**Blown-air research aircraft: product brief**

**Who and why**
- A university flight-control group wants an unmanned jet flying wing that steers by blown air. Hinged surfaces serve for take-off and landing.
- Two aircraft a year.

**In the air**
- Roll and pitch held at 40 m/s with every hinged surface still
- 3 kg of instruments, reached from above
- At least 7 minutes of fuel at full thrust
- 3.5 g manoeuvres
- Stable in pitch by itself, so that a pilot can land it by hand
- Lost radio link: the engine stops and the surfaces stay alive. One dead battery must not take them away.

**On the ground**
- 600 m of paved runway; touchdown at up to 1.8 m/s sink
- Dry days, 5 to 30 °C; hangared otherwise
- Span up to 4.5 m; dry mass up to 50 kg
- Comes apart into pieces no larger than 3.0 x 1.3 m in plan
- Engine changed at the field within an hour

**Given**
- The group's 220 N turbojet: 132 mm diameter, 330 mm long, 2.1 kg, exhaust up to 680 °C
- Bleed holes round its case, 222 mm behind its front end: 2.5 bar absolute, 160 °C, at most 45 g/s
- 7.4 V on board, to suit the group's chargers
- Metric fasteners, bearings and seals from stock

**Cost**
- Aim: 60,000 euro an aircraft with the engine, tooling spread over the first four

**Maker**
- A prototype and special-aircraft shop: machining, sheet metal, welding, woodwork, plastics forming, printing, painting and electronics. Foundries, moulders, platers, gear cutters and spring makers are within reach. It has no room for laminating shells.

---

**What the brief turns into**

Fully fuelled, the aircraft weighs about 50 kg on a planform of 4.7 m². At 3.5 g that is 50 x 9.81 x 3.5 / 4.7 = 365 N/m². Each outer wing has 1.22 m², centred 0.54 m outboard of its joint, so the joint bears 365 x 1.22 x 0.54 = 240 N m. A landing at 1.8 m/s brings 81 J, or 40 J for each main leg.

**1. A deep centre body with two wings that come off**

The body chord is 2.5 m, so intake, engine and exhaust lie in one line inside the wing. The span is 4 m. The wings part 570 mm from the centreline, which keeps the body 1.14 m wide. A joint on the centreline would cut through the engine bay.

**2. The engine sits near the balance point**

An engine at the tail would need almost no jet pipe. But 2.1 kg moved 0.8 m aft needs 2.1 x 0.8 / 1.0 = 1.7 kg more ballast in the nose. The engine therefore starts at y 1110 (mm behind the nose), under a large top hatch, and a 662 mm jet pipe leads aft.

The centre of gravity belongs at y 1190, ahead of an estimated neutral point at y 1254: 64 / 1503 = 4.3% of the mean chord. That takes eleven nose weights and three trim weights, 5.9 kg in all. One trim weight comes off for each kilogram of instruments.

**3. Roll: how much slot the engine can feed**

- An electric blower for 31 g/s at 2 bar would need 0.031 x 1005 x 288 x 0.22 / 0.7 = 2.8 kW, which empties a 37 Wh pack in under a minute. Engine bleed wins.
- Each wing has an upper and a lower slot, 202 x 0.2 mm, over one round edge of 4 mm radius. One valve feeds its own wing's upper slot and the other wing's lower slot. One wing gains lift as the other loses it.
- Two slots have 81 mm². Choked at the full 2.5 bar they pass 0.0404 x 250,000 x 81e-6 / √433 = 39 g/s. Slots 300 mm long would ask for 58 g/s, above the limit.
- The open valve has about 110 mm², so the flow chokes at the slots.
- The slot bodies are aluminium. They float between phenolic cheeks, clear of the wood.

**4. Pitch: the jet turns, the nozzle doesn't**

A swivelling nozzle would put bearings in 680 °C gas. Instead the jet clings to a curved upper wall of 860 mm radius, and fifteen 2 mm control jets release it toward the lower wall. With 200 N installed and an expected 12 degrees, the moment is 200 x 0.21 x 1.1 = 46 N m.

A metal-printed nozzle would do the same, but the cost aim favours 0.5 and 0.6 mm stainless sheet, pressed or rolled and welded.

**5. Hot exhaust inside a wooden body**

The engine blows across a gap into the jet pipe and draws cooling air in through belly louvres. The pipe is lagged inside an aluminium shield. The nozzle stands on ceramic spacers behind a lined titanium firewall, between titanium side shields. The pipe grows about 7 mm, so its front end slides.

**6. Skins without moulds for laminate**

Moulded laminate would be lighter, but the shop can't lay it up, and bought shells with their moulds would strain the cost aim.

- Each wing keeps one section, scaled along straight lines, so its skin unrolls flat: 1 mm birch plywood over spruce stringers.
- Body and tips curve both ways or run to a point. They are vacuum-formed ABS, which only covers: 1.5 mm on the nose, 0.9 mm on the body behind y 1078, where mass costs ballast.
- The skeleton is slotted, bonded plywood of 3, 4 and 6 mm.

**7. The wing joint**

A 35 x 1.6 mm tube of 7075-T6 carries the bending: 240,000 / 1341 = 180 MPa at the joint, against 503 at yield. Its lock-screw holes lie 190 mm away, where little bending is left. A 10 mm pin 580 mm further aft sets incidence. Air pipes and an eight-pin plug mate as the wing slides home.

**8. Hinged surfaces**

Ten servos of one type serve everything: 3.2 N m at stall, 1.1 rated.

- **Elevons:** at 40 m/s and 20 degrees, with a hinge coefficient of 0.2, one needs 980 x 0.0915 x 0.27 x 0.2 = 4.8 N m. A direct link would stall. A 10 mm servo arm on a 20 mm horn gives 6.4 N m, but only 2.2 continuously.
- **Rudders:** 980 x 0.0285 x 0.095 x 0.2 = 0.5 N m, driven directly.
- **Nose steering:** 130 N on 15 mm of trail, skidding at 0.8 friction, needs 1.6 N m. The link is 1:1.
- **Air valves:** the servos mostly overcome seal friction.

**9. Landing gear**

Three fixed telescopic legs use a coil spring and oil. A main leg has 48 mm of travel, so 40 J needs at least 840 N on average. With 550 N of wheel spin-up drag, the 20 x 16 mm tube sees 550 x 265 / 464 = 314 MPa at its block, with the leg fully out. The end of its guide slot is worse, at an estimated 410 MPa. Backing channels and ribs lead these moments into the next frame.

**10. Supply, fuel and lines**

- Two 5 Ah packs, each through its own fuse and diode, feed servos and brakes. The avionics are fed from both packs ahead of those fuses, through their own diodes and regulators. All servos and brakes at rating draw 19.4 A: half an hour from both packs, a quarter from one.
- A third pack runs the engine. Its fuel valve closes at rest.
- Two tanks hold about 5.6 litres and a hopper 0.25.
- Looms run over the trays and low past the tanks, so that the tanks lift out.

**Making, at two aircraft a year**

- Laser-cut plywood, spruce caps, flat sheet metal and steel weights: no tooling
- Formed ABS, bent wing skins and pressed nozzle halves: simple forms
- Nylon powder printing: ducts and wing fittings; elevons and fins hollow, with holes to let powder out
- Turning and milling: legs, valves, gear blocks and slot bodies
- Bought: engine, servos, tanks, electronics units, bearings, tyres, brakes, hoses

**Assembly and service**

1. Slot and bond the skeleton; fit weights, gear blocks, ducts, valves, engine and equipment while it is open.
2. Bond the lower skins warm, fit the legs, then bond the upper skins, warm too.
3. Push the exhaust unit in from aft; lower the tanks through the engine hatch.
4. Fit fins and wings, close the hatches, weigh and balance. The screws of the two large hatches are only just tightened, so that the hatches can slide; a nylon patch on their threads must keep them from shaking loose beside the intake, as liquid thread lock can crack ABS.

For an engine change, plug, fuel line and upper clamp half come off, three short hoses slide back 11 mm on their stubs and the engine lifts out. The exhaust unit draws aft after its cover and four firewall screws.

**Check against the brief**

- **Span and pieces:** met. 3.99 m; body 2.61 x 1.14 m, wings about 2.1 x 1.0 m.
- **Dry mass:** met at 45 kg, with looms and paint still to be weighed against the 5 kg left.
- **Instruments:** missed for room. 3 kg is balanced, but the logger and its feet leave only two strips, 38 mm wide, on the 227 x 86 mm tray. Even without the logger it has only about 227 x 86 x 80 mm = 1.6 litres under the intake, and 3 kg as dense as the logger (0.52 kg in 0.47 litres) need 2.7. The instruments must spread over the free fronts of the trays on either side, under the same hatch; whether the group's then fit, clear of the pack leads, and what ballast that costs have to be worked out.
- **Control with still surfaces at 40 m/s:** to be tested. In steady level flight the thrust only equals the drag, so pitch has less than the 46 N m. That moment, and the bleed pressure, have to be worked out at that throttle setting.
- **Bleed:** to be tested for full roll alone. The slots pass 39 g/s as drawn, but 0.03 mm more height, from tolerance or lips bending under pressure, brings them to the limit. The lips may open by up to 0.05 mm at 2 bar, which would pass 49 g/s, so the valves' opening must be limited to suit the height measured under pressure. Missed for full roll and pitch together, up to 62 g/s; the flight computer rations it. Pitch comes first, as the jet needs control air even to stay level: without it, it clings to the upper wall and lifts the nose. Full pitch takes 62 - 39 = 23 g/s and leaves roll 45 - 23 = 22; full roll is there only while pitch takes no more than 45 - 39 = 6. Level flight, with the nozzle valve half open, may already take more; if too little roll is left, slots or jets must shrink.
- **Fuel:** met. 5.87 litres at the pump's full 0.7 l/min lasts 8.4 minutes.
- **3.5 g and 1.8 m/s sink:** to be tested under load and by drop.
- **Runway:** to be tested. The brakes give 113 N, but a full stop from 30 m/s could heat them by some 240 K, so the flight computer keeps them off above 15 m/s, which leaves 240 / 4 = 60 K. From there they need 15² / 2 x 50 / 113 = 50 m. Over the other 550 m, drag alone must take off the first 15 m/s: 50 x (30² - 15²) / (2 x 550) = 31 N on average; failing that, larger brakes are needed. Take-off is met: even half the 200 N reaches 30 m/s in 50 x 30² / (2 x 100) = 225 m.
- **Pitch stability:** to be tested; 4.3% is an estimate, and the neutral point has to be confirmed before the first flight.
- **Lost link, one dead battery:** to be tested, and missed as drawn for the battery. The circuits provide for both, but ten stalled servos would draw 50 A, above one pack's 40 A fuse. With the brakes, and at a full pack's 8.4 V, that is 52.4 x 8.4 / 7.4 = 59 A, so each pack needs a 70 A fuse, with its protection, diode, leads and switch rated to match; this takes room on the power board. The board's new layout, and how the thicker leads turn above the packs, have to be worked out.
- **7.4 V, stock hardware:** met. All drives run from 7.4 V packs; machine screws are M2 to M5, wheel bearings 608, seals metric O-rings.
- **5 to 30 °C:** to be tested. ABS outgrows the wood by 0.3% in 35 K and bulges, and a runway has no shade. So the ABS skins are bonded on warm, and pull tight in the cold instead. The longer of the two large hatches grows by 940 x 0.3% = 2.8 mm, 1.4 at each end, which would close a gap of 1 mm; theirs is 1.6. Their button screws stand in slots that point to the hatch's middle and give 1.5 mm each way: the farthest, 483 mm out, needs 483 x 0.3% = 1.45. A sample panel has to show at what temperature to bond, whether the glue holds at 5 °C and whether the skin stays tight, as ABS creeps.
- **Engine change:** to be tested.
- **Heat of exhaust and bleed:** to be tested. The shield is estimated near 100 °C, about where ABS softens. A ground run has to show what wood, skins and phenolic cheeks reach, and whether they need more lagging.
- **Cost:** not costed; parts, hours and tooling have to be priced against the 60,000 euro. Plywood and formed skins, the sheet nozzle and the single servo type serve it.

The heaviest trade-off is the 5.9 kg of steel. Elevons can't hold full travel for long at 40 m/s; the flight computer must limit lasting deflection to about 20 x 2.2 / 4.8 = 9 degrees.

**Before this wing may fly: power, payload, warm skins and balance**

The stronger pack circuits and the room for instruments aren't yet in the model that follows. Both hold up its release, and so do the sample panel for the warm-bonded skins and the check of the neutral point.

design.py (build123d, millimetres) builds the pieces and their assembly, and ends with product, the parts list, where each made piece names the folder of its shop programs. Its other words: bodies: what moves as one, the first standing still; joins: how the copies of a body hold; joints: a tree, each at 0 in the pose drawn; stops: copies that meet at the end of a range; loops: pins that close a linkage; rolls: how it runs on the floor; springs: their two ends; cables: drawn only; order: each copy with the way it comes from, and how far; show: about six seconds of the product at work; along: threaded on before the wire is fixed; bends: pressed aside as the other moves; yearly: how many are made in a year; spec: the ratings, loads, sizes and flows of such a product; drives: what moves each axis; tools: tool points with their payload. Part 1 of 6:

FILE: design.py
"""A jet-powered flying wing that steers by blown air, with hinged surfaces for take-off and landing.

The aircraft's frame: x across (+x is the left wing), y aft from the nose point, z up from the chord plane.
STANCE sets that frame on its wheels.
"""

import functools
import math
from bisect import bisect
from collections import defaultdict
from itertools import pairwise

from build123d import *


# ---------------------------------------------------------------- planform and sections
HALF_SPAN = 2000
SWEEP = 47
JOINT_X = 570  # where the outer wings come off
CORNER_X = 1680  # where the trailing edge turns forward to the tip
TIP_X = 1996  # the point is cut off here
APEX_Y, JOINT_TE, CORNER_TE = 2540, 2030, 2410  # trailing edge at the centreline, the joint and the corner
NOSE_HEIGHT, SIT = 365, 2.8  # on its wheels: height of the nose point, degrees nose up
NOSE_SKIN, SKIN, WING_SKIN = 1.5, 0.9, 1  # the body is skinned thick ahead of the centre of gravity, and thin behind it
HATCH_T = {"Front hatch": 1.8, "Engine hatch": 1.5}
NOSE_SEAM, TIP_SEAM = 1078, 1638  # y and x: each skin is two panels, which butt on a frame or rib under filler and paint
SEAM = 0.08  # half the glue line between two skins
BOND = 0.15  # glue line under the skins
TAPE_T, TAPE_W, TAPE_REACH = 0.1, 30, 9  # glass tape inside the seams, and how far it reaches back from a leading edge
JOINT_GAP = 0.4  # half the gap at the wing joint
NOSE_LAND, TAIL_LAND = 3, 1  # from the outline to the mould line, along the chord

STATIONS = (0, 0.005, 0.02, 0.06, 0.12, 0.2, 0.3, 0.42, 0.55, 0.7, 0.82, 0.92, 1)  # fractions of the chord
UPPER = {  # x: heights of the mould line at the stations
    0: (0, 34, 71, 124, 171, 203, 218, 215, 191, 141, 92, 44, 0),
    100: (0, 31, 64, 113, 158, 192, 209, 207, 183, 134, 83, 34, 0),
    200: (0, 26, 53, 94, 134, 168, 188, 188, 163, 112, 58, 22, 0),
    300: (0, 21, 42, 75, 107, 136, 155, 158, 137, 89, 44, 17, 0),
    430: (0, 16, 32, 57, 79, 98, 111, 114, 102, 69, 37, 14, 0),
    JOINT_X: (0, 13, 27, 48, 68, 84, 93, 94, 83, 58, 33, 14, 0),
}
LOWER = {  # x: depths at the stations
    0: (0, 18, 37, 65, 94, 125, 154, 171, 166, 130, 86, 42, 0),
    100: (0, 17, 35, 62, 91, 122, 150, 165, 159, 122, 77, 33, 0),
    200: (0, 15, 30, 54, 78, 102, 123, 135, 130, 96, 53, 21, 0),
    300: (0, 14, 28, 49, 70, 89, 104, 111, 103, 72, 40, 16, 0),
    430: (0, 13, 25, 43, 60, 75, 85, 87, 77, 53, 30, 13, 0),
    JOINT_X: (0, 13, 25, 40, 53, 63, 68, 66, 56, 39, 24, 11, 0),
}
POINTS = 28  # on each spline along the chord

# ---------------------------------------------------------------- hatches and intake
HATCH_GAP = 1.6  # in the sun the engine hatch grows by 1.4 at each end
ROUTER_R = 2.6  # inside corners of the skins
MOUTH = ((0, 168), (14, 174), (50, 213), (84, 255), (92, 280), (68, 328), (36, 376), (14, 392), (0, 394))  # half the plan of the mouth
LIP = 9  # width of the rim round it
LIP_PROUD = 3.5  # of the lower lip
FRONT_HATCH = ((0, 160), (256, 459), (397, 646), (397, 695))
FRONT_SCREWS = ((139, 345, -41), (244, 468, -41), (380, 650, -37), (248, 680, 90), (141, 680, 90), (0, 680, 90))  # x, y, the way to the edge
BAY_X, BAY_FRONT, BAY_REAR = 203, 805, 1745  # engine hatch
BAY_SCREWS_Y = (830, 995, 1172, 1370, 1550, 1720)
SCREW_IN = 15  # from a hatch's edge
HEAD_SUNK, HATCH_SLIDE = 0.3, 1.5  # the seats of a hatch's screws, and how far it slides under them each way
LUG_IN, LUG_OUT, LUG_W, LUG_T, LUG_PAD, LUG_STEP = 6, 32, 20, 4, 14, 0.15  # nut plates under the hatch screws
NOTCH_X, NOTCH_Y = 93.6, 2089  # both skins end ahead of the firewall and beside the side liners
LOUVRES_X, LOUVRES, LOUVRE_W = (35, 60, 85), ((1170, 100), (2035, 60)), 10  # y and length; the jet draws cooling air in through the belly
DUCT = ((470, 150, 92, 112), (610, 132, 96, 92), (750, 116, 100, 52), (885, 106, 104, 14), (1016, 104, 104, 0))  # y, width, height, z
DUCT_WALL, DUCT_FLANGE, DUCT_FLANGE_T, DUCT_BOLTS = 1.5, 13, 2, 8
DUCT_REAR, SLEEVE_GAP = 1105, 1  # behind it a sleeve on the engine takes over, and lifts out with it
SERVO_HATCH, SERVO_HATCH_B, SERVO_HATCH_OFF = (100, 76, 1.5), -373, 8  # under each elevon servo
SWITCH_AT, FINGER_HOLE, VENT_AT = (292, 776), 24, (240, 1405)  # main switch and tank vent, in the underside

# ---------------------------------------------------------------- skeleton, all
PLY, MID_PLY, THICK_PLY, PLAY = 3, 4, 6, 0.2
LAP_Z = 8  # half-lap slots meet at this height
TAB = 20
KEEL_X, KEEL_FRONT, KEEL_REAR = 115, 160, 2290
ROOT_RIB_X = JOINT_X - JOINT_GAP - THICK_PLY / 2
FRAMES = {  # name: y, thickness, half span, rim, windows from x to x
    "Nose frame": (380, THICK_PLY, 335, 20, ((135, 270),)),
    "Duct frame": (750, PLY, None, 20, ((135, 275), (293, 420), (438, 535))),
    "Front spar frame": (1022, THICK_PLY, None, 28, ((135, 245), (265, 345), (430, 525))),
    "Rear spar frame": (NOSE_SEAM, THICK_PLY, None, 28, ((135, 245), (265, 345), (430, 484))),
    "Gear frame": (1470, THICK_PLY, None, 24, ((135, 290), (310, 470))),
    "Aft frame": (1790, PLY, None, 17, ((135, 300), (318, 480))),
    "Fin frame": (1985, PLY, 520, 13, ((190, 330),)),
    "Nozzle frame": (2085, THICK_PLY, KEEL_X - PLY / 2, 0, ()),
}
BRACE_W = 18  # a diagonal across each window of the gear frame, which makes it a truss
# The half-lap slots part each frame's lower chord. An unbroken strap, as thick as the frame and as deep as its rim, is bonded along
# that chord and passes under both keel walls. A landing puts 15 MPa in the gear frame's strap, and under 2 in its glue.
STRAPS = {"Front spar frame": 1, "Rear spar frame": -1, "Gear frame": -1, "Aft frame": -1}  # on the rear (1) or front (-1) face
STRAP_HALF, STRAP_TAPER, STRAP_END = 330, 90, 8
# The half-lap slots part the keel walls' upper chords, so behind the gear frame the walls are whole below the laps.
KEEL_WINDOWS = ((475, 565, -4), (583, 730, -4), (770, 885, -42), (903, 1000, -42), (1310, 1445, 70), (1492, 1625, LAP_Z), (1643, 1762, LAP_Z), (1810, 1965, LAP_Z))  # from, to, sill
KEEL_UNDER = ((470, 730, -46), (780, 1000, -84), (1128, 1242, -94), (1286, 1435, -94))  # the windows under the trays: from, to, head
KEEL_DIP = (1286, 38)  # back to this y the keel walls are so low that a tank passes over them to the engine hatch
TRAYS = {  # name: front, rear, outer edge, top
    "Logger tray": (383, 469, KEEL_X - PLY / 2, -8),
    "Battery tray": (383, 748.5, 296, -22),
    "Radio tray": (383, 748.5, 290, -22),
    "Computer tray": (751.5, 1019, 310, -60),
    "Fuel tray": (751.5, 1019, 215, -60),
    "Tank tray": (1081, 1280, 356, -70),
}
TRAY_SIDE = {"Logger tray": 1, "Battery tray": 1, "Computer tray": 1, "Radio tray": -1, "Fuel tray": -1}
TRAY_TAB = 40
STEERING_TRAY, STEERING_LEAD_AT = (225, 335), (-56, 294)
# Two bearers pass through both keel walls and carry both tank trays: 11 N m and 17 MPa in each, with full tanks in a landing.
BEARERS_Y, BEARER_DEPTH, BEARER_FLAT, BEARER_CLEAR = (1107, 1263), (44, 12), 135, 20  # depth in the middle and at the ends; air round the engine
# Each gear block is screwed through its frame into a channel. That is bolted between two ribs, which are tabbed into the next frame:
# a main leg's 155 N m of spin-up puts 720 N on each bolt and 24 MPa on the wood there, the nose leg's 112 N m 515 N and 26 MPa.
BACKING_L, BACKING_WEB, BACKING_FLANGE, BACKING_R, BACKING_BOLTS, BACKING_HOLE = 72, 8, 3, 6.5, (20, 60), 24  # bolts from the frame's face
NOSE_BEAM_END, NOSE_BEAM_TAB, DUCT_SILL = -95, -122, -85  # heights at the duct frame
# Balance: the neutral point lies at y 1254, and the mean chord is 1503. The weights bring the centre of gravity to y 1190, full or
# dry: stable in pitch by 4.3%. The trim weights come off through the front hatch, one for each kilogram added on the logger's tray.
WEIGHT_Y, WEIGHT_Z, WEIGHT, WEIGHTS, WEIGHT_BOLTS, WEIGHT_ROD = 180, 4, (110, 64, 6), 11, 35, 110
TRIM_Z, TRIM, TRIMS = 14, (200, 84, 6), 3
JOINER_Y, JOINER_Z, JOINER_D, JOINER_WALL, JOINER_LEAD = 1050, 8, 35, 1.6, 1
SOCKET_D, SOCKET_WALL, SOCKET_L = 38, 1.4, 215
LOCK_OFF = 190  # from the wing joint to each lock screw
LOCK_L, LOCK_W, LOCK_UP, LOCK_DOWN, LOCK_HOLE = 30, 50, 25, 32, 10
GUIDE_TUBE, GUIDE_COLLAR = (11, 1, 93), (16, 8)  # leads the body's lock screw from the skin to its block
PIN_Y, PIN_Z, PIN_D = 1630, 8, 10  # incidence pin
PLUG_Y, PLUG_Z, PLUG_W, PLUG_H = 1230, 15, 28, 12
RIBS_X = (778, 950, 1122, 1294, 1466, TIP_SEAM)
# The main spar passes the outer end of the joiner's socket. At 4 g it bears 180 N m there, 12 MPa in its caps, and hands
# 1060 N to the socket through the spar block and the first rib.
MAIN_SPAR = ((574, 800), (1800, 2066))
CAP_T, CAP_DEPTH, CAP_PLAY, SPAR_BLOCK_H = 6, (18, 9), 0.8, 60  # the caps' depth at root and tip
RIB_RIM, RIB_POST, RIB_WINDOW = 15, 16, 190  # the longest window
# Stringers run along the straight lines of each wing skin, at these shares of the chord. At 4 g the upper skin bears 4.5 MPa near
# the root and 1.9 further out; between them it would buckle at 4.5 to 7, and at 2.3.
STRINGER, STRINGER_L, STRINGER_X = (3, 6), {"Long stringer": 970, "Middle stringer": 890, "Short stringer": 520}, 580
STRINGERS = {
    1: {"Long stringer": (0.25, 0.33, 0.41, 0.49), "Middle stringer": (0.57,), "Short stringer": (0.21, 0.29, 0.37, 0.65)},
    -1: {"Long stringer": (0.25, 0.33, 0.41), "Middle stringer": (0.49, 0.57), "Short stringer": (0.21,)},
}

# ---------------------------------------------------------------- trailing edge: a runs along it from the joint, b square to it, aft
HINGE_B, HINGE_Z = -270, 7.5
SHROUD_B = -284  # the skins end here over the elevons' noses
REAR_SPAR_B = -325
BAY_RIBS_A = (22, 365, 730, 1078)  # between them: inner elevon, slot unit, outer elevon
END_PLAY = 2.5  # the middle hinge locates an elevon; its ends have room for sintering scatter and for 35 K of warming
ELEVON_WALL, ELEVON_END, ELEVON_TRAVEL = 0.8, 1, 20  # the end walls, and those round the hinges
HINGE_PIN, HINGE_PLAY, TONGUE, TONGUE_ROOM = 4, 0.3, 20, 6.4  # the rod passes clear through an elevon
# Ribs and elevons both run on bushes, each with 0.04 of play: 0.23 degrees at the horn
HINGE_BUSH, BUSH_RECESS, BUSH_BOSS = (5.5, 4, 9.5, 0.75), (10, 0.8), (13, 8)  # outside, length, flange; then diameter and depth
VENTS_A, VENT_B, VENT_L, VENT_W = (392, 681), -302, 30, 12  # they let the slot unit's heat out
LINK, ARM, SHORT_ARM = 90, 20, 10  # pushrod and levers between centres; the short arm doubles the torque at an elevon
HORN_INSERT = 12

# slot unit: origin on the axis of the Coanda edge, alike above and below its middle plane, all
# It has a plenum and a slot on each side. One valve blows the left wing's upper slot and the right wing's lower one, and the other
# valve the other two, so that the wings' lifts make a pure couple. A slot is no longer than the bleed air can keep choked,
# and the unit is little longer than its slots: the skins close the trailing edge on both sides of it.
COANDA_R, SLOT, WEDGE, DROOP = 4, 0.2, 4, 1
SLOT_L, SLOT_CHORD, SLOT_SIDE, SLOT_WEB = 222, 95, 10, 1.5  # then its end walls, and the web between the plenums
SLOT_LAND, SLOT_WALL = 8, 3  # its front wall where that holds a pipe or a screw, and between them
LIP_T, LIP_EDGE, LIP_BEVEL, LIP_BREAK = 1.5, 0.3, 12, 0.3
SLOT_CHEEK_T, SLOT_FLOAT, SLOT_LINER_T = 4, 1, 5  # insulation at its ends and front; it grows by 0.4 toward each cheek
SLOT_A = (BAY_RIBS_A[1] + BAY_RIBS_A[2]) / 2
SLOT_B, SLOT_BAY = -107, SLOT_L + 2 * (SLOT_CHEEK_T + SLOT_FLOAT)  # the skins end here, between two ribs so far apart
SLOT_RIB_END = -45  # these and the servo ribs end here, and the key for a screw of the unit passes behind them
SLOT_ROWS, SLOT_STAGGER = (-91, -52, -13), 2  # lip screws, along the lip; those of the two lips pass each other in the posts
SLOT_COLUMNS = [(k / 6 - 0.5) * (SLOT_L - SLOT_SIDE) for k in range(7)]  # so close that 2 bar opens a slot by 0.05 at most
BLOWN_L = SLOT_L - 2 * SLOT_SIDE
SLOT_ENDS = (-72, -32)  # screws into its ends, whose heads slide in the cheeks
LIP_TAPS, END_TAPS, HEAD_SEAT = 6.1, 6.5, 5.6
POST, RELIEF, PLENUM_R = (11, 7), 6, 3
WELL = (20, 16, 7)  # each inlet opens into a well in its plenum's floor: wide, long, deep past the middle plane

# ---------------------------------------------------------------- fins: the plan in y and h, up the fin from the chord plane
FIN_X, CANT = 152, 15
FIN_ROOT, FIN_TIP, FIN_HEIGHT = (1945, 2365, 34), (2380, 2610, 22), 425  # leading edge, trailing edge, thickness
FIN_SECTION = ((0, 0), (0.02, 0.33), (0.08, 0.62), (0.2, 0.88), (0.4, 1), (0.6, 0.88), (0.8, 0.52), (1, 0.08))
FIN_PIVOT, RAKE = (2325, 170), 40  # foot of the rudder's hinge, and its lean aft
FIN_WALL, FIN_RIB, FIN_DECK, FIN_HOLLOW = 0.9, 1.2, 1.5, 0.96  # hollow over this share of the chord
BASE_WEBS, RUDDER_WEB, PIN_BOSS = (22, 70), 40, (8, 14)  # x of the webs that steady the walls; round the rudder's pin
RUDDER_L, RUDDER_R, RUDDER_COVE, RUDDER_TRAVEL = 300, (11, 7), -6.5, 25
FIN_SPARS, FIN_SPAR_D, FIN_SPAR_WALL, FIN_SPAR_L, FIN_SPAR_LOCK = ((-102, -338), (-57, -300)), 11, 1.5, 470, 375  # x and foot of each
FIN_SERVO_Y, SERVO_SEAT, FIN_SEAT = -11, 23, 8  # the servo's ears are screwed into a block so deep
LEAD_GROOVE, LEAD_DROP, LEAD_BEND = 4.2, 57, 12  # the servo's lead slides down a groove in that block, and turns down under it
FIN_SOCKET_Z, FIN_SOCKET_WALL = (-32, 24), 2
CAMERA_AT, CAMERA, CAMERA_OFF = (2450, 362), (38, 30, 54), 62  # y and h; width, depth, height; from the fin's middle
CAMERA_LEAD = (-46, 5)  # its lead runs down inside the fin here
PROBE_X, PROBE_Z, PROBE_D, PROBE_TIP, PROBE_L = 553, -6, 8, 376, 280
PROBE_NOSE, PROBE_SPIGOT, STATIC_AT, STATIC_D = 8, 6, 64, 1  # four static holes, nine diameters behind the tip
PITOT_D, PITOT_WALL, PITOT_L, NIPPLE_L, HOLDER_L, STATIC_ROOM = 3, 0.5, 310, 16, 38, 4  # for hose 4 x 2.5

# ---------------------------------------------------------------- engine and air, all but the nozzle's tail
ENGINE_Y, ENGINE_D, ENGINE_L, ENGINE_COVER = 1110, 132, 330, ((56, 70), (63, 76))
MOUNT_Y, MOUNT_W, MOUNT_HOLES, MOUNT_T, MOUNT_GAP = 1272, 64, (90, 20), 1.5, 0.5
RAIL, RAIL_L, RAIL_BOLTS, RAIL_DROP = (35, 35, 3), 64, 9, 24
BLEED_Y, COLLAR_D, COLLAR_W, CHANNEL_D, CHANNEL_W = 1332, 156, 34, 142, 18
PIPE_D, PIPE_WALL, PIPE_BORE, PIPE_IN = 16, 1, 16.1, 13  # air pipes, their sockets and how deep these are
RING_GROOVE, RING_W, RING_IN = 19.3, 2.7, 5  # for O-ring 16 x 2
PIPE_LEAD, PIPE_LEAD_ANGLE = 1.5, 20  # lead-in to ISO 3601-2 on each pipe end that passes a ring: 0.55 deep for 0.35 of squeeze, its edges polished round
VALVE_D, VALVE_L, VALVE_BORE, VALVE_SCREWS, VALVE_TAPS = 34, 44, 14, 13, 9
SPINDLE_D, SPINDLE_FOOT, LEVER_Z, LEVER_T, DISC_T = 5, -11, 28, 2, 1
KEEPER_D, KEEPER_HOLE, KEEPER_L, KEEPER_AT, LEVER_FLOAT = 2, 2.1, 24, (14, 2.95), 2  # a pin in a groove locates the spindle; the lever floats on the servo's peg
BRACKET_T, BRACKET_W, BRACKET_FOOT, BRACKET_REACH, BRACKET_BOLTS, VALVE_CLEAR = 1.5, 88, -22, 42, (30, 10), 42
TOP_VALVE_Z, BEND_R = 123, 32
AIR_SOCKET_D, AIR_SOCKET_L, PIPE_BUSH_L = 26, 36, 10
FEED_PITCH = 42  # between the pipes to a wing's upper (1) and lower (-1) slot
FEEDS_Y, WING_PIPE_BENDS = {1: BLEED_Y, -1: BLEED_Y + FEED_PITCH}, {1: (70, -460), -1: (56, -430)}  # from the wing joint, and b
WING_BEND_R, PIPE_RISE = 48, 2.3  # their last run rises, from under the hinge rod
# Three short hoses join the engine to its valves. With their clips slack they slide back on their stubs, and the engine lifts out.
HOSE_D, HOSE_BORE, UNION_L, UNION_GAP, UNION_SLIDE, NIPPLE_X = 22, 15.9, 22, 2, 11, 90  # 5/8 inch hose
CLIP_W, CLIP_T, CLIP_HOUSING = 9, 0.6, (15, 8)
# From a banjo behind each wing valve a hose crosses under the engine, to the pipe of the other wing's lower slot.
BANJO_X, BANJO_D, BANJO_SPIGOT, BANJO_BORE, BEAD = 184, 26, 26, 13, (17, 3)
SHORT_PIPE_X, HOSE_LAP, HOSE_BEND_R, BARBS, BARB = 360, 22, 60, (7, 11), (15.4, 1.5)  # the barbs are grooves under the clip
CROSSING_Z, CROSSING_RISE, CROSSINGS_Y = -112, (205, 315), {1: 1374, -1: 1298}  # x where a hose starts and ends its rise, and y at the start
PIPE_LAGGING_T, PIPE_LAGGING_L = 3, 140  # where the skins close in on that run
# The engine blows across a gap into the jet pipe. Its own cone sets the thrust, and the jet draws air from the louvres forward
# between heat shield and frames. The lagging passes 1.5 kW/m2, so the shield stays near 100 deg C, and it touches no wood.
CONE_D, JET_D, JET_WALL, JET_FRONT, JET_REAR = 62, 84, 0.3, 1462, 2124
BELL_D, BELL_L, BELL_SEAT, SPIDER_Y, SPIDER_T = 94, 12, 5, 1474, 1.5
SHIELD_D, SHIELD_FRONT, SHIELD_REAR, SHIELD_WAY = 104, 1462, 2095, 124
PIPE_GUIDE_T, PIPE_GUIDE_BOLTS = 1.5, 52
# Jet pipe, nozzle and firewall are one unit, which draws out aft after its cover and four screws.
FIREWALL_W, FIREWALL_T, FIREWALL_OFF, FIREWALL_BOLTS, FIREWALL_LINER_T = 172, 1.5, 8, (70, 45), 10
CHEEK_T, CHEEK_LINER_T, CHEEK_OFF, CHEEK_BOLTS_Y = 0.5, 5, 25, (2170, 2260)  # side shields, held off the keel walls
CHEEK_PROUD, CHEEK_END, CHEEK_TIP = 3, 2470, 14  # past skin and nozzle; they end behind the tail's corners, so far above and below them
COWL_Z, COWL_R, COWL_L, COWL_T, COWL_SLOPE = 90, 230, 97, 0.5, 10.5  # bare metal over the nozzle's neck, in line with the skin
# From under the cowl a lined cover of bare metal lies over the nozzle, and stays under 330 deg C: it warms the fins by 20 K.
TAIL_COVER_AT, TAIL_COVER_RISE, TAIL_COVER_T, TAIL_LINER_T = (2175, 39), 1.8, 0.3, 5  # y and z of its front edge's underside
TAIL_ROUND = 81.6  # half the width of its round end
TAIL_FLANGE, TAIL_BEND_R, TAIL_SCREWS, TAIL_SCREW_DROP = 14, 1, (160, 235), 9.5  # the screws from its front edge
NOZZLE_THROAT, NOZZLE_EXIT, NOZZLE_END = 2250, 2290, 2500
EXIT_W, EXIT_H, NOZZLE_CORNER, NOZZLE_WALL, NOZZLE_SHEET = 160, 32, 1.5, 0.5, 0.6
UPPER_WALL_R, LOWER_WALL_R, LOWER_WALL_END = 860, 280, 2340  # the jet leaves them 12 degrees up and 10 down, and level with the valve half open
FENCE_Y, FENCE_FOOT = 2430, -38  # the side walls hold the jet so far; at the tail's corners it has spread to x 85, short of the shields
FLANGE_T, FLANGE_RIM, FLANGE_ARM, FLANGE_BOLTS = 1.5, 5, 14, (66, 22)
STANDOFF_D, STANDOFF_BORE, NOZZLE_STANDOFF = 10, 4.2, 12
PLENUM, PLENUM_L, PLENUM_WALL, PLENUM_CORNER, PLENUM_Y, COVER_T = (25, 10), 150, 1, 2, 2272, 1  # rectangular tube
JETS, JET_HOLE, JET_WAY, JET_PITCH, JETS_Y = 15, 2, 3, 9.5, 2280  # the holes in the plenum, and those under them in the tongue
FEED_Z, FEED_LOW, FEED_RISE = 72, (2188, 51), 35  # the feed pipe's slip joint, where it turns up over the plenum, and how steeply

# ---------------------------------------------------------------- landing gear; heights from the axle, as it stands under its weight
WHEEL_D, TYRE_W, RIM_D, TRAIL = 85, 27, 54, 15
FORK_GAP, FORK_T, CROWN_Z, CROWN_H, CROWN_L, CROWN_SCREWS = 31, 3, 47, 14, 28, 9
AXLE_D, AXLE_TAPS, SPACER_D, HUB_W, HUB_BOSS, HUB_RECESS, HUB_WEB = 8, 13, 11.5, 25, 28, 50, 5
LEG_D, LEG_FOOT, NECK_D = 20, 88, 12
# Each leg is an oleo with a coil spring, filled with 5 ml of ISO VG 15 oil. A plunger drives the oil out of the piston's bore past
# a flat. A main leg takes 55 J, its share of a landing at 2 m/s, at about 1500 N
STROKE = {"nose": (-14, 24), "main": (-24, 24)}  # hanging free, and fully in
GUIDE_Z, PISTON_TOP, CHAMBER_TOP = {"nose": 112, "main": 120}, {"nose": 161, "main": 178}, {"nose": 254, "main": 278}
LEG_SPRINGS = {"nose": (2.4, 21, 107), "main": (2.4, 24, 124.5)}  # wire, coils, free length: 130 and 185 N as it stands
LEG_BORE, PISTON_HEAD, SPRING_D, SEAL_IN, SEAL_GROOVE = 16, 92, 15, 5, (13.6, 2)  # for O-ring 13.5 x 1.5
PLUNGER_D, PLUNGER_HEAD, PLUNGER_FLAT, WELL_FLOOR, BUMP = 8, 2, 0.3, 5, (22, 6)  # the well ends so far above the guide pin
# A coiled pin runs in one slot, in the leg's rear wall: the side walls carry the wheel's drag, and stay whole. The slot lies below
# the seal, and its edges are polished for the seal to pass. Driven wholly into the piston, the pin lets it come out.
GUIDE_D, GUIDE_L, GUIDE_PROUD, GUIDE_SLOT = 4, 14, 1, 4.3
BLOCK_H, BLOCK_W, BLOCK_BOSS, BLOCK_BACK, BLOCK_EAR, BLOCK_BOLTS = 56, 56, 30, 18, 7, (22.5, 18)
NOSE_BLOCK_Z, MAIN_BLOCK_Z, MAIN_X, LEG_BOLT_Z = -62, 20, 534, 18
BUSH_D, BUSH_FLANGE = 23, 1.5
TILLER_T, SPIGOT_D, SPIGOT_AF, SPIGOT_TAP, STEER_TRAVEL = 4, 12, 9, 14, 30
BRAKE_D, BRAKE_BORE, BRAKE_SCREWS, DISC_SCREWS = 48, 29, (6, 18), 19  # 2.4 N m a wheel stops it at 0.2 g; engine checks are run on chocks

# ---------------------------------------------------------------- bought units, all
SERVO_L, SERVO_W, SERVO_UP, SERVO_DOWN, SERVO_MID, SERVO_EAR, SERVO_FACE = 40.4, 20, 10, 26.7, -10.1, 2.5, 16.6  # standard servo case
SERVO_HOLES = [(SERVO_MID + i * 24.75, j * 5) for i in (-1, 1) for j in (-1, 1)]
BALL_W, EYE_L = 6, 21  # M3 rod end
PACK, TANK, STRAP_W, STRAP_T = (26, 138, 46), (160, 196, 98), 20, 1.2
PACKS_X, PACKS_Y = {"pack A": 54, "pack B": 90, "engine": -90}, 288  # on edge on the steering tray, as far forward as they go
TANK_AT, TANK_STRAPS = (262, 1185), (-55, 55)
BOARD, BOARD_AT, BOARD_HOLES, BOARD_LIFT, BOARD_T, BOARD_R = (150, 88), (215, 628), (70, 39), 6, 1.6, 3
UNITS = {  # name: tray, x, y, width, length, height, what is bought, grams; every screw lies under a hatch
    "Engine controller": ("Radio tray", 240, 535, 44, 76, 22, "turbojet control unit 7.4 V with pump and valve outputs", 110),
    "Engine fuse": ("Radio tray", 200, 535, 16, 34, 16, "blade fuse 40 A in its holder", 18),
    "Receiver": ("Radio tray", 150, 632, 32, 54, 15, "dual-path 2.4 GHz receiver 5 V", 30),
    "Telemetry radio": ("Radio tray", 200, 632, 30, 56, 13, "868 MHz telemetry modem 5 V 1 W", 25),
    "Satellite receiver": ("Radio tray", 255, 632, 44, 44, 16, "GNSS receiver with patch aerial 5 V", 45),
    "Flight computer": ("Computer tray", 160, 868, 52, 84, 24, "flight controller 5 V with two supply inputs, inertial sensors, manual override and 14 outputs", 90),
    "Air data unit": ("Computer tray", 160, 975, 40, 50, 18, "pitot and static pressure sensor 5 V", 45),
    "Data logger": ("Logger tray", 0, 426, 80, 130, 45, "flight test data logger 5 V", 520),
    "Fuel pump": ("Fuel tray", 168, 852, 28, 70, 30, "gear fuel pump 7.4 V 700 ml/min", 120),
    "Fuel filter": ("Fuel tray", 132, 850, 16, 46, 18, "fuel filter with manual tap, 4 mm line", 30),
    "Fuel valve": ("Fuel tray", 132, 925, 22, 40, 26, "fuel solenoid valve 7.4 V, closed at rest", 35),
    "Filler valve": ("Fuel tray", 132, 988, 20, 30, 24, "self-sealing fuel filler coupling, 6 mm line", 15),
    "Hopper": ("Fuel tray", 176, 958, 60, 96, 60, "hopper tank 250 ml with bubble trap", 85),
}
BLADES_AT, BLADE_PEG = (36, -33), 2.4  # the holders of the packs' fuses
PORTS = {  # the plugs on the power board
    "pack A": (-56, -33), "pack B": (56, -33), "main switch": (68, -4), "flight computer": (-41, 37), "right wing": (10, 36), "left wing": (44, 36),
    "steering": (-64, 15), "right air valve": (-48, 15), "right rudder": (-32, 15), "nozzle air valve": (-16, 15),
    "left air valve": (0, 15), "left rudder": (16, 15), "right brake": (34, 15), "left brake": (48, 15),
}
FOOT, FOOT_T = 10, 3  # the units' screw feet

STANCE = Pos(0, 0, NOSE_HEIGHT) * Rot(-SIT, 0, 0)
X, Y, Z = Vector(1, 0, 0), Vector(0, 1, 0), Vector(0, 0, 1)
LOW = (Align.CENTER, Align.CENTER, Align.MIN)
HIGH = (Align.CENTER, Align.CENTER, Align.MAX)
BOTH = (1, -1)


# ================================================================ the outer shape
def sin(degrees):
    return math.sin(math.radians(degrees))


def cos(degrees):
    return math.cos(math.radians(degrees))


def tan(degrees):
    return math.tan(math.radians(degrees))


def spline(knots, values):
    """The natural cubic through the values, as a function."""
    n, h = len(knots), [b - a for a, b in zip(knots, knots[1:])]
    upper, right, bend = [0] * n, [0] * n, [0] * n
    for i in range(1, n - 1):
        pivot = 2 * (h[i - 1] + h[i]) - h[i - 1] * upper[i - 1]
        upper[i] = h[i] / pivot
        right[i] = (6 * ((values[i + 1] - values[i]) / h[i] - (values[i] - values[i - 1]) / h[i - 1]) - h[i - 1] * right[i - 1]) / pivot
    for i in range(n - 2, 0, -1):
        bend[i] = right[i] - upper[i] * bend[i + 1]

    def at(t):
        i = min(max(bisect(knots, t) - 1, 0), n - 2)
        a, b = (knots[i + 1] - t) / h[i], (t - knots[i]) / h[i]
        return a * values[i] + b * values[i + 1] + ((a**3 - a) * bend[i] + (b**3 - b) * bend[i + 1]) * h[i] ** 2 / 6

    return at


def panel(x):
    return "body" if x <= JOINT_X else "wing" if x <= CORNER_X else "tip"


def leading(x):
    return x * tan(SWEEP)


def trailing(x, part=None):
    tip = leading(HALF_SPAN) + NOSE_LAND + TAIL_LAND
    (x0, y0), (x1, y1) = {"body": ((0, APEX_Y), (JOINT_X, JOINT_TE)), "wing": ((JOINT_X, JOINT_TE), (CORNER_X, CORNER_TE)), "tip": ((CORNER_X, CORNER_TE), (HALF_SPAN, tip))}[part or panel(x)]
    return y0 + (y1 - y0) * (x - x0) / (x1 - x0)


def chord(x):
    """Of the mould line."""
    return trailing(x) - leading(x) - NOSE_LAND - TAIL_LAND


CORNER_SCALE = chord(CORNER_X) / chord(JOINT_X)


@functools.cache
def ordinates(x, side):
    table = UPPER if side > 0 else LOWER
    column = [spline(list(table), [row[k] for row in table.values()])(x) for k in range(len(STATIONS))]
    return spline([math.sqrt(s) for s in STATIONS], column)


def mould_line(part, x, u, side):
    """The inside of the upper (1) or lower (-1) skin at x; u runs from 0 at the leading edge to 1 at the trailing edge."""
    front, rear = leading(x) + NOSE_LAND, trailing(x, part) - TAIL_LAND
    if part == "body":
        high = ordinates(x, side)(u)
    elif part == "wing":
        high = (1 + (CORNER_SCALE - 1) * (x - JOINT_X) / (CORNER_X - JOINT_X)) * ordinates(JOINT_X, side)(u)
    else:
        high = CORNER_SCALE * (HALF_SPAN - x) / (HALF_SPAN - CORNER_X) * ordinates(JOINT_X, side)(u)
    return front + (rear - front) * u * u, side * (high + SEAM)


def surface(part, x, u, side, out):
    """The point of the section at x that lies so far outside the mould line, square to the surface."""
    y, z = mould_line(part, x, u, side)
    if not out:
        return y, z
    ty, tz = (a - b for a, b in zip(mould_line(part, x, u + 1e-4, side), mould_line(part, x, u - 1e-4, side)))
    ny, nz = -side * tz / math.hypot(ty, tz), side * ty / math.hypot(ty, tz)
    y1, z1 = mould_line(part, x + 0.01, u, side)
    reach = out * math.hypot(1, ((y1 - y) * ny + (z1 - z) * nz) / 0.01)
    return y + reach * ny, z + reach * nz


def height(x, y, side=1, out=0.0):
    """z of a skin's inside over a point of the plan, or of a surface so far outside it."""
    x, low, high = abs(x), 0, 1
    if not out:
        front, rear = leading(x) + NOSE_LAND, trailing(x) - TAIL_LAND
        return mould_line(panel(x), x, math.sqrt(min(max((y - front) / (rear - front), 0), 1)), side)[1]
    for _ in range(22):
        u = (low + high) / 2
        at, z = surface(panel(x), x, u, side, out)
        low, high = (u, high) if at < y else (low, u)
    return z


def normal(x, y, side=1):
    """The way that the upper or lower skin faces."""
    return side * Vector(height(x - 0.5, y, side) - height(x + 0.5, y, side), height(x, y - 0.5, side) - height(x, y + 0.5, side), 1).normalized()


def section(part, x, side, out):
    """The outline at x, over the surface and back along the chord plane; that of the room inside runs on past that plane."""
    steps = [k / (POINTS - 1) for k in range(POINTS)]
    points = [Vector(x, *surface(part, x, u, side, out)) for u in steps]
    if out:
        points[-1] = Vector(x, trailing(x, part), points[-1].Z)
    nose, tail = points[0], points[-1]
    corners = [Vector(x, tail.Y, side * SEAM)] if out else [Vector(x, p.Y, -side * 30) for p in (tail, nose)]
    return Wire([Edge.make_spline(points, parameters=steps), *(Edge.make_line(a, b) for a, b in zip([tail, *corners], [*corners, nose]))])


@functools.cache
def body_half(side, out, start=0, end=JOINT_X):
    """The left half of the centre body, above or below the chord plane."""
    return Solid.make_loft([section("body", start + (end - start) * k / 19, side, out) for k in range(20)])


@functools.cache
def wing_half(side, out):
    """The left wing, above or below the chord plane."""
    return Solid.make_loft([section("wing", JOINT_X + JOINT_GAP, side, out), section("wing", CORNER_X, side, out), section("tip", TIP_X, side, out)], ruled=True)


TE_SWEEP = math.degrees(math.atan2(CORNER_TE - JOINT_TE, CORNER_X - JOINT_X))
ALONG, AFT = Vector(cos(TE_SWEEP), sin(TE_SWEEP), 0), Vector(-sin(TE_SWEEP), cos(TE_SWEEP), 0)


def edge_point(a, b, z=0):
    """A point of the left wing, measured along and square to its trailing edge."""
    return Vector(JOINT_X, JOINT_TE, z) + ALONG * a + AFT * b


def plan(v):
    return v.X, v.Y


def sided(v, side):
    """A point or direction of the left side, on either side."""
    return Vector(side * v.X, v.Y, v.Z)


def frame(origin, x, z, side=1):
    return Location(Plane(sided(Vector(origin), side), x_dir=sided(x, side), z_dir=sided(z, side)))


def facing(origin, z):
    return Location(Plane(Vector(origin), z_dir=z))


def fin_frame(side):
    """On the foot of the rudder's hinge: y up the hinge, x aft, z through the fin."""
    up = Vector(side * sin(CANT), 0, cos(CANT))
    x, y = Y * cos(RAKE) - up * sin(RAKE), Y * sin(RAKE) + up * cos(RAKE)
    return frame(Vector(side * FIN_X, FIN_PIVOT[0], 0) + up * FIN_PIVOT[1], x, x.cross(y))


def point(at, x=0, y=0, z=0):
    return (at * Pos(x, y, z)).position


def way(at, v):
    return point(at, *v) - at.position


def frame_face(name, face):
    """y of a frame's front (-1) or rear (1) face."""
    return FRAMES[name][0] + face * FRAMES[name][1] / 2


def axle_z(leg_y):
    return (WHEEL_D / 2 - NOSE_HEIGHT + (leg_y + TRAIL) * sin(SIT)) / cos(SIT)


NOSE_Y, MAIN_Y = frame_face("Nose frame", -1) - BLOCK_BACK, frame_face("Gear frame", 1) + BLOCK_BACK
TILLER_Z = NOSE_BLOCK_Z + BLOCK_H / 2 + BUSH_FLANGE + 0.2
STEERING_Z = TILLER_Z + TILLER_T - SERVO_FACE
KEEL_IN, KEEL_OUT = KEEL_X - PLY / 2, KEEL_X + PLY / 2
BACKING_HALF = ROOT_RIB_X - THICK_PLY / 2 - MAIN_X
GEAR_RIB_X, NOSE_BEAM_X = MAIN_X - BACKING_HALF - THICK_PLY / 2, BACKING_HALF + MID_PLY / 2
BRAKE_LEAD_AT, GROMMET_HOLE = (MAIN_X - 22, MAIN_Y + 10), 8
SWITCH_FOOT = Vector(*SWITCH_AT, TRAYS["Computer tray"][3])
VALVE_MID = BRACKET_T + VALVE_L / 2
BRACKET_TOP = LEVER_Z + LEVER_T + LEVER_FLOAT + SERVO_FACE
FIREWALL_Y = frame_face("Nozzle frame", 1) + FIREWALL_OFF
FLANGE_Y = FIREWALL_Y + FIREWALL_T + NOZZLE_STANDOFF
PLENUM_Z = EXIT_H / 2 + NOZZLE_SHEET + PLENUM[1] / 2
HATCH_SCREWS = {
    "Front hatch": [(s * x, y, turn if s > 0 else 180 - turn) for x, y, turn in FRONT_SCREWS for s in (BOTH if x else (1,))],
    "Engine hatch": [(s * (BAY_X - SCREW_IN), y, 90 - 90 * s) for y in BAY_SCREWS_Y for s in BOTH],
}


# ================================================================ skins and hatches
def mouth_point(t, grow=0):
    """The plan of the intake's mouth, from its front (0) round the left side to its rear (1), or of a line so far outside it."""
    ring = [*((-x, y) for x, y in MOUTH[:0:-1]), *MOUTH, *((-x, y) for x, y in MOUTH[-2::-1])]
    knots = [0]
    for a, b in zip(ring, ring[1:]):
        knots.append(knots[-1] + math.dist(a, b))
    fx, fy = (spline(knots, [p[k] for p in ring]) for k in (0, 1))
    s = (1 + t) * knots[-1] / 3
    dx, dy = fx(s + 0.01) - fx(s - 0.01), fy(s + 0.01) - fy(s - 0.01)
    return fx(s) + grow * dy / math.hypot(dx, dy) if 0 < t < 1 else 0, fy(s) - grow * dx / math.hypot(dx, dy)


MOUTH_STEPS = [k / 32 for k in range(33)]


def mouth_plan(grow):
    with BuildSketch() as outline:
        with BuildLine():
            half = Spline(*[mouth_point(t, grow) for t in MOUTH_STEPS])
            mirror(half, Plane.YZ)
        make_face()
    return outline.sketch


def hatch_plan(name, grow=0):
    half = FRONT_HATCH if name == "Front hatch" else ((BAY_X, BAY_FRONT), (BAY_X, BAY_REAR))
    with BuildSketch() as outline:
        Polygon(*half, *[(-x, y) for x, y in half[::-1] if x], align=None)
        if grow:
            offset(amount=grow, kind=Kind.INTERSECTION)
            fillet(outline.vertices().filter_by(lambda v: v.Y > 600), ROUTER_R)
    return outline.sketch


def fin_foot(x):
    """Where a line along the left fin's hinge, so far aft of it, passes the upper skin."""
    line = (point(fin_frame(1), x, -k / 2) for k in range(900))
    return next(p for p in line if p.Z < height(p.X, p.Y) + SKIN / 2)


FIN_LEAD_X = -25  # the rudder servo's lead leaves the fin here


def grommets(hand):
    return (BRAKE_LEAD_AT, VENT_AT) if hand > 0 else (BRAKE_LEAD_AT,)


def body_cuts(side, hand):
    """What the router takes out of an upper or lower body skin, drawn as on the left."""
    with BuildSketch() as cuts:
        with Locations((0, NOTCH_Y + 300)):
            RectangleRounded(2 * NOTCH_X, 600, ROUTER_R)
        if side > 0:
            add(hatch_plan("Front hatch", HATCH_GAP))
            add(mouth_plan(LIP + HATCH_GAP))
            add(hatch_plan("Engine hatch", HATCH_GAP))
            with Locations((JOINT_X - LOCK_OFF, JOINER_Y), plan(fin_foot(FIN_LEAD_X))):
                Circle(LOCK_HOLE / 2)
            with Locations(*[plan(fin_foot(x)) for x, _ in FIN_SPARS]):
                SlotOverall(2.4 * FIN_SPAR_D, FIN_SPAR_D + 3, rotation=73)
        else:
            with Locations((0, NOSE_Y)):
                Circle(LEG_D / 2 + 4)
            with Locations((MAIN_X, MAIN_Y)):
                Circle(LEG_D / 2 + 1)
            with Locations(*grommets(hand)):
                Circle(GROMMET_HOLE / 2)
            for y, long in LOUVRES:
                with Locations(*[(x, y) for x in LOUVRES_X]):
                    SlotOverall(long, LOUVRE_W, rotation=90)
            if hand > 0:
                with Locations((PROBE_X, leading(PROBE_X) - 8)):
                    RectangleRounded(PROBE_D + 2, 48, ROUTER_R)
                with Locations(SWITCH_AT):
                    Circle(FINGER_HOLE / 2)
    return cuts.sketch


def servo_hatch_place(name, side=1):
    """On the inside of the lower wing skin under an elevon's servo: x along the trailing edge, z outward."""
    rib, toward = DRIVEN[name]
    middle, (long, wide, _) = edge_point(rib + toward * SERVO_HATCH_OFF, SERVO_HATCH_B), SERVO_HATCH
    a, b, c, d = (p + Z * height(p.X, p.Y, -1) for p in (middle - ALONG * long / 2, middle + ALONG * long / 2, middle - AFT * wide / 2, middle + AFT * wide / 2))
    return frame((a + b) / 2, b - a, (d - c).cross(b - a), side)

def wing_cuts(side):
    """What the router takes out of the left upper or lower wing skin."""
    a0, a1, a2, a3 = (a + k * MID_PLY / 2 for a, k in zip(BAY_RIBS_A, (1, -1, 1, -1)))
    s0, s1 = (SLOT_A - k * (SLOT_BAY / 2 + PLAY) for k in BOTH)
    with BuildSketch() as cuts:
        for start, end, front in ((a0, a1, SHROUD_B), (s0, s1, SLOT_B), (a2, a3, SHROUD_B)):
            Polygon(*[plan(edge_point(a, b)) for a, b in ((start, 40), (start, front), (end, front), (end, 40))], align=None)
        fillet(cuts.vertices(), ROUTER_R)
        if side > 0:
            with Locations((JOINT_X + LOCK_OFF, JOINER_Y)):
                Circle(LOCK_HOLE / 2)
            with Locations(*[plan(edge_point(a, VENT_B)) for a in VENTS_A]):
                SlotOverall(VENT_L, VENT_W, rotation=TE_SWEEP)
        else:
            with Locations(*[plan(servo_hatch_place(name).position) for name in ELEVONS]):
                RectangleRounded(SERVO_HATCH[0] + 2 * HATCH_GAP, SERVO_HATCH[1] + 2 * HATCH_GAP, 6, rotation=TE_SWEEP)
    return cuts.sketch


@functools.cache
def body_skin(side, hand, thick):
    with BuildPart() as skin:
        add(body_half(side, thick, SEAM, JOINT_X - JOINT_GAP))
        add(body_half(side, 0, -5, JOINT_X + 5), mode=Mode.SUBTRACT)
        extrude(body_cuts(side, hand), amount=300, both=True, mode=Mode.SUBTRACT)
    return skin.part


@functools.cache
def wing_skin(side):
    with BuildPart() as skin:
        add(wing_half(side, WING_SKIN))
        add(wing_half(side, 0), mode=Mode.SUBTRACT)
        extrude(wing_cuts(side), amount=300, both=True, mode=Mode.SUBTRACT)
    return skin.part


def other_hand(part):
    with BuildPart() as mirrored:
        add(mirror(part, Plane.YZ, mode=Mode.PRIVATE))
    return mirrored.part


def panel_plan(name):
    """What a panel takes of its skin. The seam of wing and tip ends in the outer elevon's bay."""
    if name in ("nose", "body"):
        seam, far = (NOSE_SEAM - SEAM, -10) if name == "nose" else (NOSE_SEAM + SEAM, APEX_Y)
        corners = [(0, seam), (0, far), (JOINT_X, far), (JOINT_X, seam)]
    else:
        seam, far = (TIP_SEAM - SEAM, JOINT_X) if name == "wing" else (TIP_SEAM + SEAM, HALF_SPAN)
        bay = Vector(seam, trailing(TIP_SEAM) + HINGE_B + 20)
        corners = [(seam, 0), plan(bay), plan(bay + AFT * 400), (far, APEX_Y), (far, 0)]
    with BuildSketch(mode=Mode.PRIVATE) as share:
        Polygon(*corners, align=None)
    return share.sketch


def skin_panel(name, side, hand):
    with BuildPart() as sheet:
        add(body_skin(side, hand if side < 0 else 1, NOSE_SKIN if name == "nose" else SKIN) if name in ("nose", "body") else wing_skin(side))
        extrude(panel_plan(name), amount=300, both=True, mode=Mode.INTERSECT)
    return sheet.part if hand > 0 else other_hand(sheet.part)


def make_left_upper_nose_skin():
    return skin_panel("nose", 1, 1)


def make_right_upper_nose_skin():
    return skin_panel("nose", 1, -1)


def make_left_lower_nose_skin():
    return skin_panel("nose", -1, 1)


def make_right_lower_nose_skin():
    return skin_panel("nose", -1, -1)


def make_left_upper_body_skin():
    return skin_panel("body", 1, 1)


def make_right_upper_body_skin():
    return skin_panel("body", 1, -1)


def make_left_lower_body_skin():
    return skin_panel("body", -1, 1)


def make_right_lower_body_skin():
    return skin_panel("body", -1, -1)


def make_left_upper_wing_skin():
    return skin_panel("wing", 1, 1)


def make_right_upper_wing_skin():
    return skin_panel("wing", 1, -1)


def make_left_lower_wing_skin():
    return skin_panel("wing", -1, 1)


def make_right_lower_wing_skin():
    return skin_panel("wing", -1, -1)


def make_left_upper_tip_skin():
    return skin_panel("tip", 1, 1)


def make_right_upper_tip_skin():
    return skin_panel("tip", 1, -1)


def make_left_lower_tip_skin():
    return skin_panel("tip", -1, 1)


def make_right_lower_tip_skin():
    return skin_panel("tip", -1, -1)


TAPE_DEPTHS = (0.02, 0.02 + TAPE_T)  # under the skin


def strip(outer, inner):
    """The outline between two curves."""
    return Wire([outer, Edge.make_line(outer @ 1, inner @ 1), inner, Edge.make_line(inner @ 0, outer @ 0)])


def edge_tape(part, start, end):
    """Bonded inside the lower skin's leading edge; the upper skin laps on its other half."""
    sections = []
    for x in (start + (end - start) * k / 9 for k in range(10)):
        reach, lines = math.sqrt(TAPE_REACH / (trailing(x, part) - leading(x))), []
        for depth in (SEAM, SEAM + TAPE_T):
            low, high = ([Vector(x, *surface(part, x, reach * k / 5, side, -depth)) for k in range(6)] for side in (-1, 1))
            lines.append(Edge.make_spline([*low[:0:-1], (low[0] + high[0]) / 2, *high[1:]], parameters=list(range(11))))
        sections.append(strip(*lines))
    with BuildPart() as tape:
        add(Solid.make_loft(sections))
    return tape.part


def make_left_body_edge_tape():
    return edge_tape("body", TAPE_W, PROBE_X - 13)


def make_right_body_edge_tape():
    return other_hand(make_left_body_edge_tape())


def make_left_wing_edge_tape():
    return edge_tape("wing", JOINT_X + 10, CORNER_X - 5)


def make_right_wing_edge_tape():
    return other_hand(make_left_wing_edge_tape())


def ridge_tape(side, front, rear):
    """Bonded inside the left skin along the centreline; the right skin laps on its other half."""
    run = [front + (rear - front) * (k / 24) ** 1.5 for k in range(25)]
    lines = [[Edge.make_spline([Vector(x, y, height(x, y, side) - side * depth) for y in run], parameters=run) for depth in TAPE_DEPTHS] for x in (-TAPE_W / 2, 0, TAPE_W / 2)]
    with BuildPart() as tape:
        add(Solid.make_loft([strip(*pair) for pair in lines], ruled=True))
    return tape.part


def make_nose_ridge_tape():
    return ridge_tape(1, 50, MOUTH[0][1] - 24)


def make_tail_ridge_tape():
    return ridge_tape(1, BAY_REAR + 5, NOTCH_Y - 10)


def make_chin_tape():
    return ridge_tape(-1, 50, NOSE_Y - LEG_D)


def make_belly_tape():
    return ridge_tape(-1, NOSE_Y + 30, NOTCH_Y - 10)


def body_seam_tape(side):
    """Across the seam of a body skin's two panels, from the hatch or the belly tape to the root rib."""
    start = BAY_X + HATCH_GAP + 2 if side > 0 else TAPE_W / 2 + 2
    run = [start + (JOINT_X - 10 - start) * k / 24 for k in range(25)]
    lines = [[Edge.make_spline([Vector(x, y, height(x, y, side) - side * depth) for x in run], parameters=run) for depth in TAPE_DEPTHS] for y in (NOSE_SEAM - TAPE_W / 2, NOSE_SEAM + TAPE_W / 2)]
    with BuildPart() as tape:
        add(Solid.make_loft([strip(*pair) for pair in lines], ruled=True))
    return tape.part


def wing_seam_tape(side):
    """Across the seam of a wing skin's two panels, from the edge tape to the elevon's bay."""
    front, rear = math.sqrt(2 * TAPE_REACH / chord(TIP_SEAM)), math.sqrt(1 + (SHROUD_B - TAPE_W) / chord(TIP_SEAM))
    run = [front + (rear - front) * k / 24 for k in range(25)]
    lines = [[Edge.make_spline([Vector(x, *surface("wing", x, u, side, -depth)) for u in run], parameters=run) for depth in TAPE_DEPTHS] for x in (TIP_SEAM - TAPE_W / 2, TIP_SEAM + TAPE_W / 2)]
    with BuildPart() as tape:
        add(Solid.make_loft([strip(*pair) for pair in lines], ruled=True))
    return tape.part


def make_left_upper_body_tape():
    return body_seam_tape(1)


def make_right_upper_body_tape():
    return other_hand(body_seam_tape(1))


def make_left_lower_body_tape():
    return body_seam_tape(-1)


def make_right_lower_body_tape():
    return other_hand(body_seam_tape(-1))


def make_left_upper_wing_tape():
    return wing_seam_tape(1)


def make_right_upper_wing_tape():
    return other_hand(wing_seam_tape(1))


def make_left_lower_wing_tape():
    return wing_seam_tape(-1)


def make_right_lower_wing_tape():
    return other_hand(wing_seam_tape(-1))


def hatch_seat(x, y, turn):
    """Under a hatch screw's head: x to the hatch's edge, z square to the skin there."""
    toward, reach = Vector(cos(turn), sin(turn), 0), LUG_PAD + 2
    reach *= math.sqrt(1 - toward.dot(normal(x, y)) ** 2)
    up = normal(x + reach * toward.X, y + reach * toward.Y)
    thick = HATCH_T["Front hatch" if y < BAY_FRONT else "Engine hatch"]
    return frame(Vector(x, y, height(x, y)) + up * (thick - HEAD_SUNK), toward - up * toward.dot(up), up)


def hatch_line(x, front, rear, out):
    run = [front + (rear - front) * k / 11 for k in range(12)]
    return Edge.make_spline([Vector(x, y, height(x, y, 1, out)) for y in run], parameters=run)


def hatch_section(thick, x, front, rear):
    """A strip of the upper skin at x."""
    return strip(*(hatch_line(x, front, rear, out) for out in (thick, 0)))


HATCH_PATCH = {"Front hatch": (432, 110, 725), "Engine hatch": (BAY_X + 12, BAY_FRONT - 20, BAY_REAR + 20)}  # half width, front, rear


def hatch_rows(name):
    half, front, rear = HATCH_PATCH[name]
    return [(x, max(front, leading(x) + 110), rear) for x in (half * k / 9 for k in range(10))]


def countersink():
    """For ISO 10642 M3, with the head's top on z = 0."""
    with BuildPart(mode=Mode.PRIVATE) as hole:
        with BuildSketch(Plane.XZ):
            with BuildLine():
                Bezier((1.7, -1.66), (3.03, -0.33), (4.36, 1))
                Polyline((4.36, 1), (0, 1), (0, -6), (1.7, -6), (1.7, -1.66))
            make_face()
        revolve(axis=Axis.Z)
    return hole.part


def slide_slot():
    """For a button screw M3, with its head's seat on z = 0; the hatch slides along x as it grows."""
    with BuildPart(mode=Mode.PRIVATE) as room:
        for wide, deep in ((6.3, 3), (3.4, -3)):
            with BuildSketch(Plane.XY):
                SlotOverall(wide + 2 * HATCH_SLIDE, wide)
            extrude(amount=deep)
    return room.part


def hatch(name):
    with BuildPart() as cover:
        add(Solid.make_loft([hatch_section(HATCH_T[name], *row) for row in hatch_rows(name)]))
        extrude(hatch_plan(name), amount=300, both=True, mode=Mode.INTERSECT)
        if name == "Front hatch":
            extrude(mouth_plan(LIP + BOND), amount=300, both=True, mode=Mode.SUBTRACT)
        middle = sum(HATCH_PATCH[name][1:]) / 2
        for x, y, turn in HATCH_SCREWS[name]:
            if x >= 0:  # each slot points to the hatch's middle, so that together they hold it in place
                cut(hatch_seat(x, y, turn) * Rot(0, 0, math.degrees(math.atan2(y - middle, x)) - turn) * slide_slot())
        mirror(about=Plane.YZ)
    return cover.part


def make_front_hatch():
    return hatch("Front hatch")


def make_engine_hatch():
    return hatch("Engine hatch")


SERVO_HATCH_SCREWS = [(k * (SERVO_HATCH[0] / 2 - SCREW_IN), 0) for k in BOTH]


def make_servo_hatch():
    with BuildPart() as cover:
        with BuildSketch():
            RectangleRounded(*SERVO_HATCH[:2], 6)
            cut(*holes(3.4, *SERVO_HATCH_SCREWS))
        extrude(amount=SERVO_HATCH[2])
    return cover.part


def nut_plate(ridge):
    """Bonded under the skin; it carries a hatch's edge and is tapped for its screw."""
    with BuildPart() as plate:
        with BuildSketch():
            with Locations(((LUG_OUT - LUG_IN) / 2, 0)):
                RectangleRounded(LUG_IN + LUG_OUT, LUG_W, 4)
        extrude(amount=-LUG_T)
        with Locations((LUG_PAD, 0, -LUG_STEP)):
            Box(40, 40, 2, align=(Align.MAX, Align.CENTER, Align.MIN), mode=Mode.SUBTRACT)
        if ridge:
            with BuildSketch(Plane.YZ.offset(-LUG_IN)):
                for k in BOTH:
                    Polygon((0, 0), (k * LUG_W, -LUG_W * ridge), (k * LUG_W, 1), (0, 1), align=None)
            extrude(amount=LUG_IN + LUG_OUT, dir=X, mode=Mode.SUBTRACT)
        Hole(1.5)  # M3
    return plate.part


RIDGE_Y = FRONT_SCREWS[-1][1] + LUG_PAD
RIDGE = (height(0, RIDGE_Y) - height(LUG_W / 2, RIDGE_Y)) / (LUG_W / 2)  # the skins' slope beside the centre seam


def make_nut_plate():
    return nut_plate(0)


def make_ridge_nut_plate():
    return nut_plate(RIDGE)


# ================================================================ intake
def make_intake():
    """The lip in the front hatch, and the throat behind it."""
    y, wide, high, middle = DUCT[0]

    def rim(grow, out):
        plans = [mouth_point(t, grow(t)) for t in MOUTH_STEPS]
        return [Vector(x, at, height(x, at) + out(t) / normal(max(x, 1), at).Z) for t, (x, at) in zip(MOUTH_STEPS, plans)]

    def throat(grow, at):
        return [Vector((wide / 2 + grow) * sin(180 * t) * (0 < t < 1), at, middle - (high / 2 + grow) * cos(180 * t)) for t in MOUTH_STEPS]

    def ease(t, start, end):
        return (1 - cos(180 * min(max((t - start) / (end - start), 0), 1))) / 2

    def proud(t):
        return HATCH_T["Front hatch"] + LIP_PROUD - (LIP_PROUD - 0.6) * ease(t, 0.35, 0.7)

    def flange(t):
        return LIP - 1 + 11 * ease(t, 0.58, 0.72)

    mouth = rim(lambda t: 0, lambda t: proud(t) - 1.5 - 3.5 * ease(t, 0.3, 0.6))
    behind = [a + (b - a) * 0.12 + (c - b) for a, b, c in zip(mouth, throat(0, y), throat(DUCT_WALL + 1, y))]
    rings = [
        throat(0, y - 0.3),
        mouth,
        rim(lambda t: 2, proud),
        rim(lambda t: LIP - 2, proud),
        rim(lambda t: LIP, lambda t: proud(t) - 0.8),
        rim(lambda t: LIP, lambda t: -BOND),
        rim(lambda t: flange(t) + 1.2, lambda t: -2 * BOND),
        rim(flange, lambda t: -3),
        behind,
        throat(DUCT_WALL + 0.5, y - 4),
        throat(DUCT_FLANGE / 2, y - 3),
        throat(DUCT_FLANGE / 2, y - 0.3),
    ]
    lines = [[Edge.make_spline([sided(p, side) for p in ring], parameters=MOUTH_STEPS) for ring in rings] for side in BOTH]
    with BuildPart() as intake:
        add(Solid(Shell([Face.make_surface_from_curves(a, b) for half in lines for a, b in zip(half, half[1:] + half[:1])])).fix())
    return intake.part


def across(y, z=0):
    """The plane across the aircraft at y, with x to the left and y up; its normal points forward."""
    return Plane((0, y, z), x_dir=X, z_dir=-Y)


def duct_holes(k):
    """For the two bolts through the flanges at a section of the duct, in the plane across the aircraft."""
    return [(side * (DUCT[k][1] / 2 + DUCT_BOLTS), DUCT[k][3]) for side in BOTH]
